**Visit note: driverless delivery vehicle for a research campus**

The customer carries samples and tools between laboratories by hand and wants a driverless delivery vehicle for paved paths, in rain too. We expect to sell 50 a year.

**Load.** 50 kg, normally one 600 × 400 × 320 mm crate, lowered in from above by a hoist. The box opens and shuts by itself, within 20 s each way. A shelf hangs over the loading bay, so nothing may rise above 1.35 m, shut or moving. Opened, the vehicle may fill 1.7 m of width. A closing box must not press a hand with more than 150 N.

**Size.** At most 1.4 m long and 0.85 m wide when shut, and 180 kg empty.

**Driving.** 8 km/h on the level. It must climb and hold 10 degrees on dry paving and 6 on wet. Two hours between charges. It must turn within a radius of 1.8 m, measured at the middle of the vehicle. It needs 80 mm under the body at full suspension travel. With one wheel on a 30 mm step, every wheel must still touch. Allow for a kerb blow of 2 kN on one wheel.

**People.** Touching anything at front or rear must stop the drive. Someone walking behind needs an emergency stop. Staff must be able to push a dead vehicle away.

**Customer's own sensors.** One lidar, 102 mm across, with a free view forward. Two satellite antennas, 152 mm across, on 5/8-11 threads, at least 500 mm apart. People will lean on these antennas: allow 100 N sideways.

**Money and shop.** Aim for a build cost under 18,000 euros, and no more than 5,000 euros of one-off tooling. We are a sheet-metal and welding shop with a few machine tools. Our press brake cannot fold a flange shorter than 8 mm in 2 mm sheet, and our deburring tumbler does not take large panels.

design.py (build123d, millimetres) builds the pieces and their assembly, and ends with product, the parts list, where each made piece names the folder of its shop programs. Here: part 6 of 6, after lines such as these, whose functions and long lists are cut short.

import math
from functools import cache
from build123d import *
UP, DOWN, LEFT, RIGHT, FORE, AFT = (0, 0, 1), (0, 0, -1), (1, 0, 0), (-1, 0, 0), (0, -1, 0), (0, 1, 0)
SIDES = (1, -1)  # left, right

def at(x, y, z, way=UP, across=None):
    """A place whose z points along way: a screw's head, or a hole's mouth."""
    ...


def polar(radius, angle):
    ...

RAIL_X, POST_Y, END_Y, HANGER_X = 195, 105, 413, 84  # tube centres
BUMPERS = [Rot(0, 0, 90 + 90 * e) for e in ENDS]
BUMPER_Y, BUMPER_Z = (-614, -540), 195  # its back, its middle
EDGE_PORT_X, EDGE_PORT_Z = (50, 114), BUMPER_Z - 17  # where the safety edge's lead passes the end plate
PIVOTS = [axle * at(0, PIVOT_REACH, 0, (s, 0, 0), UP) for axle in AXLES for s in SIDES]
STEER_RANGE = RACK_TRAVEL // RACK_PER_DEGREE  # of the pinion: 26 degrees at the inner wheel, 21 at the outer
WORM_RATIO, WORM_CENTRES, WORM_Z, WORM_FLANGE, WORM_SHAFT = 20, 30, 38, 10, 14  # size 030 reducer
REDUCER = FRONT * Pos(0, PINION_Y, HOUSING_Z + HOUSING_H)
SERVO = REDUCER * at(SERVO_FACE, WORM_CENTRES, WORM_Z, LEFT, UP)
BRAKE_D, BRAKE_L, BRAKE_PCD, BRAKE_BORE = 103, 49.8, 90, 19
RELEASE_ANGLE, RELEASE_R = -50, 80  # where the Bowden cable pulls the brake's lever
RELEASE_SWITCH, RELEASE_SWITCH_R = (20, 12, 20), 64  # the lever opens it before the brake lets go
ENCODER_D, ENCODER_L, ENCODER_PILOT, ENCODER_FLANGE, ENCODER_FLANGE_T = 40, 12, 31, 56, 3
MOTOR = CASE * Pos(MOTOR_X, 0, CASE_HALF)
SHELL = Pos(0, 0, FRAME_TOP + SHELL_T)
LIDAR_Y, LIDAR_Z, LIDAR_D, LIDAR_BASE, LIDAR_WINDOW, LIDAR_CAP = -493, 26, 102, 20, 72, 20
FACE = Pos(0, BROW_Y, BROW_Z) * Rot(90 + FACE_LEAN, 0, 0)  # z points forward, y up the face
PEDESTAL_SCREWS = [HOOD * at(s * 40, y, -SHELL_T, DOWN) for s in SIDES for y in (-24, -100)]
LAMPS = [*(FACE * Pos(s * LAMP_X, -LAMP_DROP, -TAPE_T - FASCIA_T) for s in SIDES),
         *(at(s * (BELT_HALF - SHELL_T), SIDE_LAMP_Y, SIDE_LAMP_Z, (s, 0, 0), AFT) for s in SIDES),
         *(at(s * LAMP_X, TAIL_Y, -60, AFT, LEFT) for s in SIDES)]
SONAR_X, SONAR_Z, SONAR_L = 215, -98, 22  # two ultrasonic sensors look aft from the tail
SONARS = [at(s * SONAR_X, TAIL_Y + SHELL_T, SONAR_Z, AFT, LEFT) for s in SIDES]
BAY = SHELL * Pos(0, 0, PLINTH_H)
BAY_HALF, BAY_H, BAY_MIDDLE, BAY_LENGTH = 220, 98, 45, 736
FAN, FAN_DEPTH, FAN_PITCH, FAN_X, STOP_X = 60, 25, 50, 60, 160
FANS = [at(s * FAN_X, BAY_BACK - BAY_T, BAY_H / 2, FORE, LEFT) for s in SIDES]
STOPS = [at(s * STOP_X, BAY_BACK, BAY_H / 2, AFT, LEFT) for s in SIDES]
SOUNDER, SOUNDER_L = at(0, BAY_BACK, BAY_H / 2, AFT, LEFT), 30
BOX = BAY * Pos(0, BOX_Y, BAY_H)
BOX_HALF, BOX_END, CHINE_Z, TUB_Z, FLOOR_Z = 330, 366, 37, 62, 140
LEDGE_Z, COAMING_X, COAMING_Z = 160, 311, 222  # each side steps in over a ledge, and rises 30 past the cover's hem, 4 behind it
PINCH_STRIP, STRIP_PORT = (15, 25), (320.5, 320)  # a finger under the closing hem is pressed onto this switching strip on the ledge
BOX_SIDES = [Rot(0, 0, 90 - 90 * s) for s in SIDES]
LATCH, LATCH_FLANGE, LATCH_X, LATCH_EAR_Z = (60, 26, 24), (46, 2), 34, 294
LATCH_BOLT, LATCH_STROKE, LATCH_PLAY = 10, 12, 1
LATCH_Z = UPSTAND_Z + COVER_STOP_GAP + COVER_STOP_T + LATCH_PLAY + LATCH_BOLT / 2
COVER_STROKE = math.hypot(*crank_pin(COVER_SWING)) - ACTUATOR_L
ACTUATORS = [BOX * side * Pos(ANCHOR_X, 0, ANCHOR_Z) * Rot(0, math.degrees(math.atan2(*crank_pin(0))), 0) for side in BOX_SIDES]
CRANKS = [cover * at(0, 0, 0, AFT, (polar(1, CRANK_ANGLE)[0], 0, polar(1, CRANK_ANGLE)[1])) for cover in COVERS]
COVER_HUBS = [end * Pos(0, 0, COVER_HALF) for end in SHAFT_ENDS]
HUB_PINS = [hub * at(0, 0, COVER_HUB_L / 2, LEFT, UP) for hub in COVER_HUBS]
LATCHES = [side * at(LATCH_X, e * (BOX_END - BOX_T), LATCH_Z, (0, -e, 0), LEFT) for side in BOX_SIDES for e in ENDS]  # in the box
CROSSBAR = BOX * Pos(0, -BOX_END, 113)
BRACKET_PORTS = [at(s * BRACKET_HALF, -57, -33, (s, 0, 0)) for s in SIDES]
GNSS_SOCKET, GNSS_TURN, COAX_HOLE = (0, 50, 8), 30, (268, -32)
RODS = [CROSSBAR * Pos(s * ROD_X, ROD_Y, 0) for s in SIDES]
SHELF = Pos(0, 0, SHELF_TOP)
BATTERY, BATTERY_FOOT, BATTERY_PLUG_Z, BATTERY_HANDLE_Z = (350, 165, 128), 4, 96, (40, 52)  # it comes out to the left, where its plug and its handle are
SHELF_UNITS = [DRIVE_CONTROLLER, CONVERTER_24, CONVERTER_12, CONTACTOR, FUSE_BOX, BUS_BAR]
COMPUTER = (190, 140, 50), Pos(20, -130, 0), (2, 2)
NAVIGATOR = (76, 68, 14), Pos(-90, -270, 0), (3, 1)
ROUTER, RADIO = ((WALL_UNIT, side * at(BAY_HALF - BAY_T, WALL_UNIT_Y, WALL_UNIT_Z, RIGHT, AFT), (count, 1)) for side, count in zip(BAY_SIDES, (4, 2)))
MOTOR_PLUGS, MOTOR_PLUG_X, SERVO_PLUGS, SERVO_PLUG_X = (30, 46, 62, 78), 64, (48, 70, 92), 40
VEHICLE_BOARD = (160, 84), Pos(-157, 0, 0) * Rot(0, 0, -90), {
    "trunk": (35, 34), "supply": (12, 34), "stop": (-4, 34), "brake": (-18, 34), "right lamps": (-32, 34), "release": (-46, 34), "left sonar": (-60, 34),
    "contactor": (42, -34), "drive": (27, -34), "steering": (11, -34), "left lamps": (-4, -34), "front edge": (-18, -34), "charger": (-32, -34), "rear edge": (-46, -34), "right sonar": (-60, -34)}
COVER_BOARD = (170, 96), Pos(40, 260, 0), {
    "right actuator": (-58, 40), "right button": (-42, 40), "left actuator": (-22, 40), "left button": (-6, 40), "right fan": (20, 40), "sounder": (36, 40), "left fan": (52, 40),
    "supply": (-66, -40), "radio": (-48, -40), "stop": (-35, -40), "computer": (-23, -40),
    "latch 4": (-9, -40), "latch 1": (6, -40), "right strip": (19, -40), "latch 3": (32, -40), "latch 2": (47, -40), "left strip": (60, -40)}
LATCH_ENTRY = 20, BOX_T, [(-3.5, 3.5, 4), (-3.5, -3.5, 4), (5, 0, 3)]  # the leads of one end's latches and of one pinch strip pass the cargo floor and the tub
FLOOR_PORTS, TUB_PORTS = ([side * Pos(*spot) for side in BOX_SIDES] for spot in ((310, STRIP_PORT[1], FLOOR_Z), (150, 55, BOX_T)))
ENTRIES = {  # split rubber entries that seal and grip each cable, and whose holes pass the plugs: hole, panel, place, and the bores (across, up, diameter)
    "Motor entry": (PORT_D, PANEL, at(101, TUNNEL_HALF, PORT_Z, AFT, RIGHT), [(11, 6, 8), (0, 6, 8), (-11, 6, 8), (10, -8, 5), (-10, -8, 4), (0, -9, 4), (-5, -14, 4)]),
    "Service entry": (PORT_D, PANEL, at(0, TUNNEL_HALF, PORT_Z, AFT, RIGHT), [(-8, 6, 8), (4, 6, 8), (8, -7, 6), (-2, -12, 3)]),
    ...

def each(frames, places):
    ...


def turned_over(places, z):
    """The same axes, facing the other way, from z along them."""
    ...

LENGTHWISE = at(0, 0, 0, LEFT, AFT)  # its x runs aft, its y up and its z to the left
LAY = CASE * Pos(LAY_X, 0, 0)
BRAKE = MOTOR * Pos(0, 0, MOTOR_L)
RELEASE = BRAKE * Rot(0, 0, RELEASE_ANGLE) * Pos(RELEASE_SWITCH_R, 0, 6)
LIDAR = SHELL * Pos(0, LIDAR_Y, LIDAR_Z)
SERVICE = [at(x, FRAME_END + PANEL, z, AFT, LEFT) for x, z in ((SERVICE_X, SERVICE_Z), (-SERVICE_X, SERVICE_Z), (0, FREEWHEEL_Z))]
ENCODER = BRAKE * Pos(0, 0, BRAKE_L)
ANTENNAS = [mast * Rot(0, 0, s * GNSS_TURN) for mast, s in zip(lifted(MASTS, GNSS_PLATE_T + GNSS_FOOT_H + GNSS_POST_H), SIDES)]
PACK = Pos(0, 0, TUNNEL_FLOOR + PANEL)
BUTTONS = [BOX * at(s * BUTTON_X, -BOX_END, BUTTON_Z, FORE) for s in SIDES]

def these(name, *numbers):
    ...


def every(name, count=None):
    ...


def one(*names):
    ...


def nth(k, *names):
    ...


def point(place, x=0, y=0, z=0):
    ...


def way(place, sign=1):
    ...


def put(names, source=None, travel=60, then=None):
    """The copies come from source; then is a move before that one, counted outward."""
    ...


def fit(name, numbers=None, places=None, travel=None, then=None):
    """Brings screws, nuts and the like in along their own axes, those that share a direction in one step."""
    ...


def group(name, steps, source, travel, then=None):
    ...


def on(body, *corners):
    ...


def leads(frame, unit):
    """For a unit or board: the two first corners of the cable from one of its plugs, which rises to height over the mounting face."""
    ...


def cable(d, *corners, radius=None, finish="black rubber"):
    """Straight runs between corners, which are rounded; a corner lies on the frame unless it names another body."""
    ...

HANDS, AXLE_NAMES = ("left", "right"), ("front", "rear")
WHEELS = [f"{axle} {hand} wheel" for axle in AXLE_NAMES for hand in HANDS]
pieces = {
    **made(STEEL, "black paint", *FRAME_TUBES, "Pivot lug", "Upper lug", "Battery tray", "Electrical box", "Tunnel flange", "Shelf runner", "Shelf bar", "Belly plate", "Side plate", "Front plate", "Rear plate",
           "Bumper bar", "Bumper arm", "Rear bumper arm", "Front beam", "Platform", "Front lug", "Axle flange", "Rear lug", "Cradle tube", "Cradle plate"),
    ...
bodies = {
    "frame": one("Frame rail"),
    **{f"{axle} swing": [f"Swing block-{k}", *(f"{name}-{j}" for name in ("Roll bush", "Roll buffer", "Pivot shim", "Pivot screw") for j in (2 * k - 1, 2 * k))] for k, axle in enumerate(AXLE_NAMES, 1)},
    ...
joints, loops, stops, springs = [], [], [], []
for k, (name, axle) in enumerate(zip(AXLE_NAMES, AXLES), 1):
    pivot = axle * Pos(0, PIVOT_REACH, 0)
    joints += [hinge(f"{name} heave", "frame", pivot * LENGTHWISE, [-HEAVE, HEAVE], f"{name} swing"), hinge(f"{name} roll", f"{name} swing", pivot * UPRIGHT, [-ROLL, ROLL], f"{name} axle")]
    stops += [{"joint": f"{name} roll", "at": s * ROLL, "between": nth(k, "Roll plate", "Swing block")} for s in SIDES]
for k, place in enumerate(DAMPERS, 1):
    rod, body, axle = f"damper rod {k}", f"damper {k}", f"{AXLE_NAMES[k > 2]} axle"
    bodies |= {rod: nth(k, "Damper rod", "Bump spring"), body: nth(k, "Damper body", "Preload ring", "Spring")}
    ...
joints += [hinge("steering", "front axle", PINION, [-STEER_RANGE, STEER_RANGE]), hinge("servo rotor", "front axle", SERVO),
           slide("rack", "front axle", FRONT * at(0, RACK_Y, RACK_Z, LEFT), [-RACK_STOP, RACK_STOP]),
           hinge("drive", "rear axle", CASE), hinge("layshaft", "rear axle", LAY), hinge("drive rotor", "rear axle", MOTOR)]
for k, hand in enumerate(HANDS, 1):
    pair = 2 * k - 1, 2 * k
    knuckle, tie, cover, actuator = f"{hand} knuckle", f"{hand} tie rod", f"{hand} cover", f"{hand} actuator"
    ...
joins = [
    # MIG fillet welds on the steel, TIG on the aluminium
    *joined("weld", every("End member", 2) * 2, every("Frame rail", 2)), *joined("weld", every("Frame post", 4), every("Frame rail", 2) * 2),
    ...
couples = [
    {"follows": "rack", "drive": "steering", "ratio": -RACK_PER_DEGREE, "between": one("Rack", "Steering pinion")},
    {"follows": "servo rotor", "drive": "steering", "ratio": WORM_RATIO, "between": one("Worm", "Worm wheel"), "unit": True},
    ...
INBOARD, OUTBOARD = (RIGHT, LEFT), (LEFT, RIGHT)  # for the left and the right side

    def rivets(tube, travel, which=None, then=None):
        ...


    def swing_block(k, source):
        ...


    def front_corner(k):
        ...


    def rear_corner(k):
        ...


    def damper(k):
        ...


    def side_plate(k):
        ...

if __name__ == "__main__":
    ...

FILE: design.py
    def box_side(k):
        return group(f"box side {k}", [put(nth(k, "Box side")), put([*these("Side plug", 2 * k - 1, 2 * k), *nth(k, "Side lip")], OUTBOARD[k - 1]), put(nth(k, "Pinch strip"), UP, 80)], OUTBOARD[k - 1], 60)

    def cover(k):
        ends = []
        for j, out, inward in zip((2 * k - 1, 2 * k), (FORE, AFT, FORE)[k - 1:], (AFT, FORE, AFT)[k - 1:]):
            steps = [put(nth(j, "Cover end")), put(nth(j, "Cover arm", "Cover stop"), inward), *fit("Cover stop screw", [j]), put(nth(j, "Cover stop nut"), UP, 20)]
            ends += group(f"cover end {j}", steps, out, 60)
        seals = [put(every("End seal", 2), RIGHT), put(one("Seam seal"), RIGHT)] if k == 1 else []
        built, lowered = group(f"cover {k}", [put(nth(k, "Cover skin")), *ends, *seals], UP, 500)
        drawn = {bolt: [LATCH_STROKE * v for v in INBOARD[k - 1]] for bolt in these("Latch bolt", 2 * k - 1, 2 * k)}
        return [built, lowered | {"aside": drawn}, *fit("Cover hub", (2 * k - 1, 2 * k), COVER_HUBS, then=[200 * v for v in OUTBOARD[k - 1]])]

    front_axle = [
        put(one("Front beam")), put(one("Front roll pin"), AFT), put(one("Platform"), UP), *group("roll yoke", [put(one("Roll yoke")), put(one("Roll plate"), UP)], AFT, 140),
        put(every("Lower fork", 2), DOWN), put(every("Upper fork", 2), UP), put(every("Front lug", 4), UP),
        *group("rack housing", [put(one("Rack housing")), put(these("Rack bush", 1), LEFT), put(these("Rack bush", 2), RIGHT), put(one("Rack"), LEFT, 190),
                                put(these("Rack boot", 1), LEFT, 100), put(these("Rack boot", 2), RIGHT, 100)], UP, 60),
        *group("steering gear", [put(one("Steering reducer", "Worm wheel", "Worm")), put(one("Pinion key"), AFT), put(one("Steering pinion"), DOWN), put(one("Pinion washer"), DOWN), *fit("Pinion screw")], UP, 60),
        *fit("Reducer screw"), *front_corner(1), *front_corner(2), put(one("Steering servo", "Servo rotor"), LEFT), *fit("Servo screw"), *swing_block(1, AFT),
    ]
    rear_axle = [
        put(one("Motor case")), put(every("Case dowel", 2), RIGHT, 80), put(nth(1, "Differential bearing inner", "Differential bearing outer"), RIGHT, 80),
        *group("layshaft", [put(one("Layshaft")), put(one("Lay key"), way(LAY * LENGTHWISE)), put(one("Lay gear"), LEFT), put(nth(1, "Layshaft bearing inner", "Layshaft bearing outer"), LEFT)], RIGHT, 120),
        *group("differential", [put([*one("Differential case"), *every("Side gear", 2), *every("Spider gear", 2)]), put(one("Ring gear"), RIGHT), *fit("Ring screw")], RIGHT, 120),
        put(nth(2, "Differential bearing inner", "Differential bearing outer"), RIGHT), put(nth(2, "Layshaft bearing inner", "Layshaft bearing outer"), RIGHT),
        put(one("Case gasket"), RIGHT, 80), put(one("Case cover"), RIGHT, 80), *fit("Case screw"), put(one("Breather"), RIGHT), put(one("Drain plug"), DOWN),
        put(one("Motor O-ring"), LEFT), put(one("Drive motor", "Drive rotor"), LEFT, 80), *fit("Motor screw"), put(one("Brake body", "Brake disc", "Release switch"), LEFT, 80), *fit("Brake screw"), put(one("Encoder"), LEFT), *fit("Encoder screw"),
        *rear_corner(1), *rear_corner(2), *fit("Tube screw"),
        *group("cradle", [put(one("Cradle tube")), put(one("Rear roll pin"), FORE), put(these("Cradle plate", 1), RIGHT), put(these("Cradle plate", 2), LEFT), put(these("Roll plate", 2), UP)], FORE, 140), *fit("Cradle screw"),
        put(these("Cradle dowel", 1, 2), LEFT, 25), put(these("Cradle dowel", 3, 4), RIGHT, 25), *swing_block(2, FORE),
    ]
    shelf = [
        put(one("Shelf")), put(every("Standoff", 4), DOWN), *fit("Shelf clinch nut"),
        put(one("Drive controller", "Converter 24 V", "Converter 12 V", "Contactor", "Fuse box", "Bus bar", "Vehicle board"), UP, 140), *fit("Shelf unit screw"), *fit("Board screw", (1, 2, 3, 4)),
    ]
    shell = [
        put(one("Shell")), put(every("Cheek", 2), DOWN), put(one("Tail panel"), AFT), put(one("Bezel", "Chin"), way(FACE)),
        *group("fascia", [put(one("Fascia")), put(one("Fascia tape"), way(FACE))], way(FACE, -1), 30, (0, 200, -60)),
        put(one("Chin tape"), way(FACE)), put(one("Chin strip"), way(FACE)), *fit("Lamp", None, turned_over(LAMPS, 0), 30, (0, 0, -120)), put(one("Harness grommet"), UP),
        put(every("Sonar", 2), AFT), put(these("Panel nut", 7, 8), FORE),
        *group("lidar", [put(one("Lidar pedestal")), put(one("Lidar base", "Lidar window", "Lidar cap"), UP), *fit("Lidar screw")], UP, 60), *fit("Tapping screw", (1, 2, 3, 4), PEDESTAL_SCREWS, 20),
    ]
    plinth = [
        put(one("Plinth")), put(these("Standoff", *range(5, 11)), DOWN), *fit("Foot clinch nut"), *fit("Unit clinch nut"),
        *group("bay nose", [put(one("Bay nose")), *fit("Nose clinch nut"), put(one("Bay lid"), UP)], UP, 60), *group("bay back", [put(one("Bay back")), *fit("Back clinch nut")], UP, 60),
        put(one("Plinth grommet", "Lid entry"), UP), put(one("Lidar entry"), FORE),
        *(put(nth(k, "Fan frame", "Fan rotor"), FORE) for k in (1, 2)), put(these("Tapping screw", 6, 8, 10, 12), AFT, 20), put(every("Fan cowl", 2), AFT), put(these("Tapping screw", 5, 7, 9, 11), AFT, 45),
        *(put(nth(k, "Stop button", "Stop button head"), AFT) for k in (1, 2)), put(one("Sounder"), AFT), put(these("Panel nut", 4, 5, 6), FORE),
    ]
    cargo_floor = [
        put(one("Cargo floor")), *fit("Side clinch nut"), *fit("Floor clinch nut"), *fit("Latch clinch nut"), put(every("Floor bearer", 2), DOWN), put(these("Latch entry", 1, 2), UP),
        *(put(nth(j, "Latch", "Latch bolt"), way(place)) for j, place in enumerate(LATCHES, 1)), *fit("Latch screw"),
    ]
    box = [
        put(one("Box tub")), *fit("Tub clinch nut"), *fit("Hatch clinch nut"), put(every("Anchor lug", 2), UP),
        *group("front rib", [put(these("Bearing rib", 1)), put(these("Shaft boss", 5, 8), FORE)], UP, 100), *group("rear rib", [put(these("Bearing rib", 2)), put(these("Shaft boss", 6, 7), AFT)], UP, 100),
        *group("box front", [put(one("Box front")), put(these("Shaft boss", 1, 4), AFT), *fit("Front clinch nut"), *group("bracket", [put(one("Crossbar bracket")), *fit("Bracket clinch nut")], FORE, 60)], FORE, 60),
        *group("box back", [put(one("Box back")), put(these("Shaft boss", 2, 3), FORE)], AFT, 60),
        put(these("Cover bush", 1, 4), FORE), put(these("Cover bush", 2, 3), AFT), put(these("Cover bush", 5, 8), AFT, 20, (0, 0, 80)), put(these("Cover bush", 6, 7), FORE, 20, (0, 0, 80)), put(every("Crank stop", 2), FORE, 70, (0, 0, 80)),
        put([*one("Tub entry"), *these("Latch entry", 3, 4)], UP), put(every("Hatch gasket", 2), UP), put(one("Lid seal"), FORE), put(these("Bay grommet", 1), LEFT, 30), put(these("Bay grommet", 2), RIGHT, 30),
        *(put(nth(k, "Actuator", "Actuator rod"), UP, 160) for k in (1, 2)), *fit("Actuator bolt", travel=70, then=(0, 0, 140)), *fit("Actuator nut"),
        put(every("Cover crank", 2), UP, 120), put(every("Cover shaft", 2), FORE, 800), *fit("Crank pin", None, each(CRANKS, [at(0, 0, 0, AFT)]), 40), *fit("Crank bolt", travel=50), *fit("Crank nut"),
    ]
    crossbar = [
        put(one("Crossbar")), *fit("Antenna clinch nut"), put(every("Crossbar grommet", 2), UP), put(every("Antenna plate", 2), UP), *fit("Antenna plate screw"), put(every("Antenna foot", 2), UP), put(every("Antenna post", 2), UP), *fit("Post screw"),
        put(every("GNSS antenna", 2), UP), put(every("Rod antenna", 2), UP), put(every("SMA nut", 2), DOWN),
    ]
    order = [
        put(one("Frame rail")), put(every("End member", 2), RIGHT), put(these("Frame rail", 2), UP), put(every("Frame post", 4), DOWN), put(every("Hanger", 4), DOWN), put(every("Upper lug", 8), DOWN),
        put(these("Cross member", 1), FORE), put(these("Cross member", 2), AFT), put(every("Sill", 2), DOWN), put(these("Pivot lug", 1, 2), FORE), put(these("Pivot lug", 3, 4), AFT), put(one("Battery tray"), LEFT, 440),
        put(one("Electrical box"), LEFT, 440), put(these("Tunnel flange", 1), LEFT), put(these("Tunnel flange", 2), RIGHT), put(every("Shelf runner", 2), LEFT, 440), put(one("Shelf bar"), RIGHT),
        *rivets("Frame rail", 30), *rivets("Cross member", 30), *rivets("Frame post", 30), *rivets("Hanger", 30), *rivets("Sill", 30, (1, 2), (60, 0, 0)), *rivets("Sill", 30, (3, 4), (-60, 0, 0)),
        *fit("Pivot bush", None, turned_over(PIVOTS, 0)),
        *group("front axle", front_axle, FORE, 28, (0, 0, -400)), *group("rear axle", rear_axle, AFT, 28, (0, 0, -400)), put(every("Pivot shim", 4), DOWN, 80), *fit("Pivot screw", travel=55),
        *(step for k in (1, 2, 3, 4) for step in damper(k)),
        put(one("Battery"), LEFT, 440), *fit("Battery screw", (1, 3), then=(100, 0, 0)), *fit("Battery screw", (2, 4), then=(-100, 0, 0)), *group("shelf", shelf, RIGHT, 420), *fit("Shelf screw"),
        put(one("Motor entry", "Service entry", "Tail entry"), AFT, 20), put(one("Steering entry", "Lamp entry"), FORE, 20), put(one("Trunk entry"), UP),
        put(one("Belly plate"), DOWN), *fit("Belly screw"), *side_plate(1), *side_plate(2), *fit("Side plate screw"),
        *group("front plate", [put(one("Front plate")), put(one("Small grommet"), FORE)], FORE, 80),
        *group("rear plate", [put(one("Rear plate")), put(these("Small grommet", 2), AFT), put(one("Isolator", "Isolator key"), AFT), put(one("Charging socket"), AFT), put(one("Freewheel control", "Freewheel knob"), AFT), put(every("Panel nut", 3), FORE)], AFT, 80), *fit("End plate screw"),
        *group("bumper", [put(one("Bumper bar")), put(every("Bumper arm", 2), AFT), put(every("Bumper foot", 2), AFT), put(one("Safety edge"), FORE)], FORE, 60),
        *group("rear bumper", [put(these("Bumper bar", 2)), put(every("Rear bumper arm", 2), FORE), put(these("Bumper foot", 3, 4), FORE), put(these("Safety edge", 2), AFT)], AFT, 60), *fit("Bumper screw"),
        *(step for k in (1, 2, 3, 4) for step in (put(nth(k, "Rim", "Tyre"), OUTBOARD[1 - k % 2], 120), *fit("Wheel bolt", range(4 * k - 3, 4 * k + 1)), put(nth(k, "Cap O-ring"), OUTBOARD[1 - k % 2]), put(nth(k, "Hub cap"), OUTBOARD[1 - k % 2]))),
        *group("shell", shell, UP, 200), put(every("Deck rail", 2), UP), *(put(these("Slot nut", k, k + 3), AFT, 720) for k in (1, 2, 3)), *fit("Deck screw"),
        *group("plinth", plinth, UP, 160), *fit("Plinth bolt"),
        put(one("Computer", "Navigation unit", "Cover board"), UP), *fit("Bay unit screw"), *fit("Board screw", range(5, 11)),
        *(step for k, unit in enumerate(("Router", "Radio receiver"), 1) for step in group(f"bay side {k}", [put(nth(k, "Bay side")), *fit("Ledge clinch nut", range(4 * k - 3, 4 * k + 1), travel=20), put(one(unit), INBOARD[k - 1]), *fit("Wall unit screw", (2 * k - 1, 2 * k))], OUTBOARD[k - 1], 120)),
        *fit("Bay foot screw"), *fit("Bay corner screw"), put(one("Bay gasket"), AFT, 25, (0, 0, 60)), put(every("Tub spacer", 8), UP),
        *group("box", box, UP, 60), *fit("Tub screw", travel=160), put(every("Service hatch", 2), UP, 170), *fit("Hatch screw", travel=160),
        *group("crossbar", crossbar, UP, 45, (0, -160, 0)), *fit("Crossbar screw"), *fit("Bracket screw"), put(every("Cover button", 2), FORE), put(every("Button nut", 2), AFT, 30, (0, 0, 60)),
        *group("cargo floor", cargo_floor, UP, 60), *box_side(1), *box_side(2), *fit("Box side screw"), *fit("Floor screw"),
        *cover(1), *cover(2), *fit("Cover screw", travel=200), *fit("Hub pin", None, HUB_PINS, 120),
    ]

    # Rails: 48 V, 50 A from the battery, through the main fuse, the isolator and the contactor to the drive controller (60 A peak), and back through a 15 A fuse to the steering servo (12 A peak, 1.5 mm2).
    # That main path, its return and the motor's three phases are single cores of 10 mm2, 8 thick. The cables of servo, converters and charging socket have two cores, and take their minus
    # from the fuse box, which has it from the bus bar. Converters: fuses of 10 and 7.5 A; socket: 7.5 A.
    # The charger's plug bridges the socket's third pole to minus. A lead of its own takes that pole to the vehicle board, where it holds both of the controller's enables low: the vehicle cannot drive while it is plugged in.
    # 24 V, 15 A from its converter to the computer (2.5 A), the vehicle board (1.8 A) and through that to the cover board (2.9 A); 12 V, 15 A from its converter to the router and through that to the lidar.
    # Drive motor, Hall sensors and encoder: drive controller, each by its own cable. Steering encoder: servo.
    # Contactor coil, parking brake (held open at a quarter of its power) and its release switch, lamps, both safety edges, both sonars: vehicle board.
    # Cover actuators with their potentiometers and end switches, latches with their contacts, pinch strips, cover buttons, sounder, fans: cover board.
    # Antennas: navigation unit, router, radio receiver. CAN joins both boards, drive, servo, sonars, computer and receiver.
    # The stop buttons' first contacts lie in series in the 24 V feed of the contactor's coil and the brake, their second ones in that of the cover drivers and latches: pressing one cuts all drives and lets the brake close.
    # The brake's release switch lies in that first feed too. The freewheel knob, which needs its key, holds the brake open through a Bowden cable, and for that long the contactor cannot close.
    # A safety edge that is pressed, or whose lead is cut, also drops contactor and brake, and blocks the controller's enable toward that edge; at rest the vehicle board frees both again, so that the vehicle can move away.
    # It reverses only with the sounder on and both sonars answering, at no more than 0.5 km/h, and stops at 0.4 m from an echo. Down more than 2 degrees it backs only by radio.
    # The covers shut by themselves after a warning tone. From each rod's position the cover board knows what the cover's weight asks (-70 to 250 N), and reverses it at 300 N more, right down to the stop:
    # 25 N at the roof, 70 in the end seams, 100 at the hem, where the pinch strip reverses it sooner. The weatherstrips ask 125 N of the rod. The vehicle drives off only with all four bolts shot.
    controller, converter_24, converter_12, contactor, fuses, bus, vehicle = (leads(SHELF, unit) for unit in (*SHELF_UNITS, VEHICLE_BOARD))
    computer, navigator, router, radio, covers = (leads(BAY, unit) for unit in (COMPUTER, NAVIGATOR, ROUTER, RADIO, COVER_BOARD))
    RED, BLUE = "red rubber", "blue rubber"
    over_floor = 26, 20, 5  # how high the leads of the latches and the pinch strip turn down into the cargo floor

    def entry(name, k, inside, outside):
        """Outward through one bore of a cable entry."""
        _, _, place, bores = ENTRIES[f"{name} entry"]
        return [point(place, *bores[k][:2], z) for z in (-inside, outside)]

    def battery(y, height):
        return [point(PACK, BATTERY[0] / 2 + 13, y, BATTERY_PLUG_Z), point(SHELF, BATTERY[0] / 2 + 13, y, height)]

    def motor(k, height):
        return on("rear axle", *(point(MOTOR, x, 0, MOTOR_PLUGS[k]) for x in (MOTOR_PLUG_X, height)))

    def service(k, deep, out, across=0):
        return [point(SERVICE[k], across, 0, z) for z in (-deep, -deep - out)]

    def servo(k, height):
        return on("front axle", *(point(SERVO, x, 0, SERVO_PLUGS[k]) for x in (SERVO_PLUG_X, height)))

    def lamp(k, x=0):
        return [point(SHELL * LAMPS[k], x, 0, z) for z in (-7, -34)]

    def sonar(k):
        return [(SIDES[k] * 172, 372, 440), *(point(SHELL * SONARS[k], z=-SONAR_L - z) for z in (20, 0))]

    def gnss(k):
        """From the antenna's socket down through the crossbar."""
        return [point(ANTENNAS[k], *GNSS_SOCKET), point(ANTENNAS[k], *GNSS_SOCKET[:2], -12), *(point(CROSSBAR, SIDES[k] * COAX_HOLE[0], COAX_HOLE[1], z) for z in (28, 0, -28))]

    def whip(k):
        return [point(RODS[k], z=z) for z in (-11, -42)]

    def gusset(k, across=0, up=0):
        """Inward through a gusset of the crossbar's bracket."""
        return [[v + shift for v, shift in zip(point(CROSSBAR * BRACKET_PORTS[k], z=z), (0, across, up))] for z in (24, -24)]

    def stop(k, x, y=0, out=30):
        return [point(BAY * STOPS[k], x, y, z) for z in (-47, -47 - out)]

    def edge_lead(k):
        """Down behind an end plate, through it, and along the bumper's arm."""
        x = EDGE_PORT_X[k]
        return [point(BUMPERS[k], *corner) for corner in ((x, -395, 430), (x, -395, EDGE_PORT_Z), (x, -450, EDGE_PORT_Z), (HANGER_X, -480, EDGE_PORT_Z), (HANGER_X, BUMPER_Y[k], EDGE_PORT_Z))]

    def from_box(k, bore, plug, *corners):
        """From corners in the load space down through the cargo floor, under its bearer, and through the tub to the cover board."""
        x, y, d = LATCH_ENTRY[2][bore]
        under, over = 96 - 6 * bore, 76 - 41 * k - 4 * bore
        ports = [(FLOOR_PORTS, over_floor[bore]), (FLOOR_PORTS, under - FLOOR_Z), (TUB_PORTS, under), (TUB_PORTS, over - BAY_H - 4)]
        return cable(d, *(point(BOX * BOX_SIDES[k], *corner) for corner in corners), *(point(BOX * port[k], x, y, z) for port, z in ports), *covers(plug, over)[::-1])

    def latch_lead(k, bore, plug):
        """Along an upstand, from its nearer or its further latch."""
        x, y, z = SIDES[bore] * LATCH_X, BOX_END - 6, FLOOR_Z + over_floor[bore]
        return from_box(k, bore, plug, (x, y, LATCH_Z - LATCH[1] / 2), (x, y, z), (270 - 7 * bore, y, z))

    cables = [
        cable(8, *battery(-11, 100), *fuses(8, 100)[::-1], finish=RED), cable(8, *battery(11, 85), (120, -10, 388), *bus(2, 85)[::-1]),
        cable(8, *fuses(5, 117), (46, 30, 420), *entry("Service", 0, 35, 59), (40, 230, 439), (42, 330, 440), *service(0, 42, 36, 5)[::-1], finish=RED),
        cable(8, *fuses(3, 106), (10, -20, 410), *entry("Service", 1, 40, 60), (20, 230, 440), (28, 330, 440), *service(0, 42, 36, -5)[::-1], finish=RED),
        cable(8, *fuses(1, 80), *contactor(2, 80)[::-1], finish=RED), cable(8, *contactor(3, 92), *controller(2, 92)[::-1], finish=RED), cable(8, *bus(1, 90), *controller(1, 90)[::-1]),
        cable(6, *bus(0, 100), *fuses(0, 100)[::-1]), cable(6, *fuses(2, 105), *converter_24(2, 105)[::-1]), cable(6, *fuses(7, 138), (40, -20, 441), *converter_12(1, 130)[::-1]),
        cable(6, *fuses(9, 138), (60, 20, 441), *entry("Service", 2, 40, 60), (-30, 230, 432), (-38, 345, 432), *service(1, 22, 40)[::-1]),
        cable(3, *vehicle("charger", 94), (-120, 44, 397), *entry("Service", 3, 38, 60), (-20, 230, 430), (-31, 345, 432), *service(1, 22, 40, 7)[::-1]),
        cable(4, *contactor(0, 112), *fuses(4, 110)[::-1], finish=RED), cable(4, *vehicle("contactor", 72), *contactor(1, 72)[::-1]), cable(4, *vehicle("drive", 83), *controller(0, 90)[::-1]), cable(5, *converter_24(0, 62), *vehicle("supply", 62)[::-1]),
        *(cable(8, *controller(4 + k, 111), *entry("Motor", k, 14, 30), (95 + 15 * k, 165, 385), (100 + 16 * k, 205, 440), *motor(1 + k, 128)[::-1], finish="orange rubber") for k in range(3)),
        cable(5, *controller(3, 90), *entry("Motor", 3, 16, 20), (80, 160, 370), (84, 205, 430), *motor(0, 120)[::-1]),
        cable(4, *controller(7, 90), *entry("Motor", 4, 16, 20), (150, 150, 360), (175, 205, 425), *on("rear axle", point(ENCODER, 85, 0, 7), point(ENCODER, ENCODER_D / 2, 0, 7))),
        cable(4, *vehicle("brake", 75), (0, 65, 378), (90, 60, 385), *entry("Motor", 5, 16, 20), (140, 150, 345), (170, 205, 400), *on("rear axle", point(BRAKE, 90, 0, 30), point(BRAKE, BRAKE_D / 2, 0, 30))),
        cable(4, *vehicle("release", 66), (-60, 76, 369), (90, 50, 374), *entry("Motor", 6, 18, 20), (128, 150, 335), (160, 205, 385), *on("rear axle", *(point(RELEASE, 0, y, 10) for y in (46, RELEASE_SWITCH[1] / 2)))),
        cable(5, *on("rear axle", *(point(BRAKE, *polar(RELEASE_R, RELEASE_ANGLE), z) for z in (0, -60))), (60, 300, 420), (-10, 330, 400), *service(2, 30, 35)[::-1]),
        cable(7, *fuses(6, 71), *entry("Steering", 0, 44, 30), (120, -164, 380), (120, -200, 410), *servo(1, 119)[::-1]),
        cable(4, *vehicle("steering", 120), (60, -60, 424), *entry("Steering", 1, 24, 30), (135, -165, 390), (142, -200, 425), *servo(2, 135)[::-1]),
        cable(4, *servo(0, 75), *on("front axle", point(REDUCER, z=WORM_Z + 75), point(REDUCER, z=WORM_Z + 44))),
        cable(4, *vehicle("front edge", 80), *entry("Lamp", 0, 19, 36), *edge_lead(0)), cable(4, *vehicle("rear edge", 113), *entry("Tail", 2, 24, 40), *edge_lead(1)),
        cable(4, *vehicle("left sonar", 85), *entry("Tail", 0, 18, 40), (-104, 340, 440), (-60, 380, 462), (130, 380, 462), *sonar(0)),
        cable(4, *vehicle("right sonar", 101), *entry("Tail", 1, 18, 40), (-125, 330, 455), *sonar(1)),
        cable(4, *vehicle("left lamps", 132), (0, -69, 439), (110, -56, 429), *entry("Steering", 2, 16, 40), (236, -140, 429), *lamp(2)[::-1]),
        cable(4, *vehicle("right lamps", 110), *entry("Lamp", 1, 16, 39), (-236, -139, 430), *lamp(3)[::-1]),
        *(cable(4, *lamp(2 + k, -30), (s * 226, -110, 465), (s * 214, -430, 465), *lamp(k)[::-1]) for k, s in enumerate(SIDES)),
        *(cable(4, *lamp(2 + k, 30), (s * 228, 30, 465), (s * 214, 400, 465), (s * 214, 436, 422), *lamp(4 + k)[::-1]) for k, s in enumerate(SIDES)),

        cable(6, *converter_24(1, 80), *entry("Trunk", 2, 30, 134), *computer(1, 82)[::-1]), cable(5, *converter_12(0, 80), *entry("Trunk", 1, 30, 144), (120, -30, 594), *router(3, 64)[::-1]),
        cable(6, *vehicle("trunk", 70), *entry("Trunk", 0, 40, 100), *covers("supply", 48)[::-1]),
        cable(5, *vehicle("stop", 87), *entry("Trunk", 3, 16, 95), (-125, 0, 545), (-125, 190, 522), (-125, 285, 522), *stop(1, -5)[::-1]),
        cable(6, *stop(1, 5), (-120, 318, 580), (130, 318, 580), *stop(0, 4)[::-1]), cable(4, *covers("stop", 86), (-100, 233, 592), (-160, 280, 575), *stop(1, 0, 9, 50)[::-1]),
        cable(4, *covers("computer", 82), *computer(3, 82)[::-1]), cable(4, *covers("radio", 36), (-70, 230, 538), *radio(1, 70)[::-1]), cable(5, *computer(2, 80), (130, -200, 582), *router(2, 56)[::-1], finish=BLUE),
        cable(4, *computer(0, 80), *navigator(1, 80)[::-1]), cable(6, point(LIDAR, 0, LIDAR_D / 2, 12), (0, -380, 520), *router(1, 80)[::-1], finish=BLUE),
        *(cable(3, *covers(f"{hand} fan", 49), (s * 105, 370, 551), (s * 105, 405, 551), point(BAY * FANS[k], s * FAN / 2, 0, 12)) for k, (hand, s) in enumerate(zip(HANDS, SIDES))),
        *(cable(5, *on(f"{hand} actuator", *(point(ACTUATORS[k], -34, 0, z) for z in (14, -9))), (s * 12, 100, 684), *entry("Tub", k, 42 + 4 * s, 70)[::-1], *covers(f"{hand} actuator", 58 - 4 * s)[::-1]) for k, (hand, s) in enumerate(zip(HANDS, SIDES))),
        *(cable(4, point(BUTTONS[k], z=-16), point(BUTTONS[k], z=-45), (s * 190, -150, 642), (s * 190, 138, 642), *entry("Tub", 2 + k, 22, 40)[::-1], (24 + 28 * s, 200, 578), *covers(f"{hand} button", 76)[::-1])
          for k, (hand, s) in enumerate(zip(HANDS, SIDES))),
        cable(3, *covers("sounder", 49), *(point(BAY * SOUNDER, z=-SOUNDER_L - z) for z in (30, 0))),
        latch_lead(0, 0, "latch 2"), latch_lead(0, 1, "latch 3"), latch_lead(1, 0, "latch 4"), latch_lead(1, 1, "latch 1"),
        *(from_box(k, 2, f"{hand} strip", (*STRIP_PORT, LEDGE_Z), (*STRIP_PORT, LEDGE_Z - 6)) for k, hand in enumerate(HANDS)),

        cable(5, *gnss(0), (255, -428, 650), (175, -432, 614), (105, -424, 624), (52, -415, 668), *entry("Lid", 0, 63, 70)[::-1], *navigator(2, 39)[::-1], radius=90),
        cable(5, *gnss(1), *gusset(1, -5, 3), (-20, -425, 697), (28, -425, 660), (62, -440, 600), (106, -438, 630), (120, -420, 689), *entry("Lid", 1, 33, 98)[::-1], *navigator(0, 38)[::-1], radius=40),
        cable(4, *whip(0), *gusset(0), (104, -405, 645), (70, -402, 634), (30, -385, 670), *entry("Lid", 2, 57, 78)[::-1], *router(0, 70)[::-1], radius=40),
        cable(4, *whip(1), *gusset(1, 3, -4), (-70, -405, 680), (-45, -420, 636), (0, -418, 632), (30, -396, 648), (20, -350, 655), *entry("Lid", 3, 67, 53)[::-1], (-150, -325, 540), (-150, 200, 560), *radio(0, 60)[::-1], radius=40),
    ]

    product = {
        "name": "Autonomous delivery vehicle",
        "yearly": 50,
        "pieces": pieces,
        "bodies": bodies,
        "joins": joins,
        "joints": joints,
        "stops": stops,
        "loops": loops,
        "couples": couples,
        "springs": springs,
        "bends": [*([f"Roll buffer-{k}", f"Roll plate-{(k + 1) // 2}"] for k in (1, 2, 3, 4)), *(nth(k, "Bump spring", "Damper body") for k in (1, 2, 3, 4)),
                  *([boot, "Rack-1"] for boot in every("Rack boot", 2))],
        "rolls": {"along": list(FORE), "wheels": [[name, f"Tyre-{k}"] for k, name in enumerate(WHEELS, 1)], "driven_by": WHEELS[2]},
        "drives": [
            # 8 km/h. A slope of 10 degrees asks 72 N m of the loaded vehicle, and the brake holds 108. Only the rear tyres brake, and facing downhill they need a friction of 0.46 for that:
            # 10 degrees is the rating for dry paving, 6 for wet, and the controller keeps to 3 km/h downhill and to 0.5 in reverse.
            {"joint": "drive", "by": one("Drive motor", "Drive rotor"), "rated": 75, "peak": 190, "speed": 690, "brake": True},
            {"joint": "steering", "by": one("Steering servo", "Servo rotor"), "rated": 9, "peak": 18, "speed": 300},
            *({"joint": f"{hand} actuator rod", "by": nth(k, "Actuator", "Actuator rod"), "rated": 600, "peak": 600, "speed": 6, "brake": True} for k, hand in enumerate(HANDS, 1)),  # by the drivers' current limit; the screws lock against 1500 N
            *({"joint": f"latch {j}", "by": nth(j, "Latch", "Latch bolt"), "rated": 8, "peak": 8, "speed": 120} for j in (1, 2, 3, 4)),
        ],
        "tools": [{"on": "Cargo floor-1", "at": point(BOX, z=FLOOR_Z), "payload_kg": 50}],
        "carries": [{"on": ["Cargo floor-1"], "newtons": 490}],
        "tolerances": {"together": [["Axle flange", "Cradle plate"]]},
        "cables": cables,
        "order": order,
        "show": [
            {"move": {"drive": 180}, "seconds": 1.2},
            {"move": {"steering": STEER_RANGE}, "seconds": 0.6},
            {"move": {"steering": -STEER_RANGE}, "seconds": 0.9},
            {"move": {"steering": 0, "drive": 300}, "seconds": 0.8},
            {"move": {f"latch {j}": LATCH_STROKE for j in (1, 2, 3, 4)}, "seconds": 0.2},
            {"move": {f"{hand} actuator rod": COVER_STROKE for hand in HANDS}, "seconds": 1.6},
            {"light": True, "seconds": 0.5},
            {"move": {f"{hand} actuator rod": 0 for hand in HANDS}, "seconds": 1.4},
            {"move": {f"latch {j}": 0 for j in (1, 2, 3, 4)}, "seconds": 0.2},
        ],
        "spec": {"grams": 140000, "volts": 48, "watts": 1500},
    }
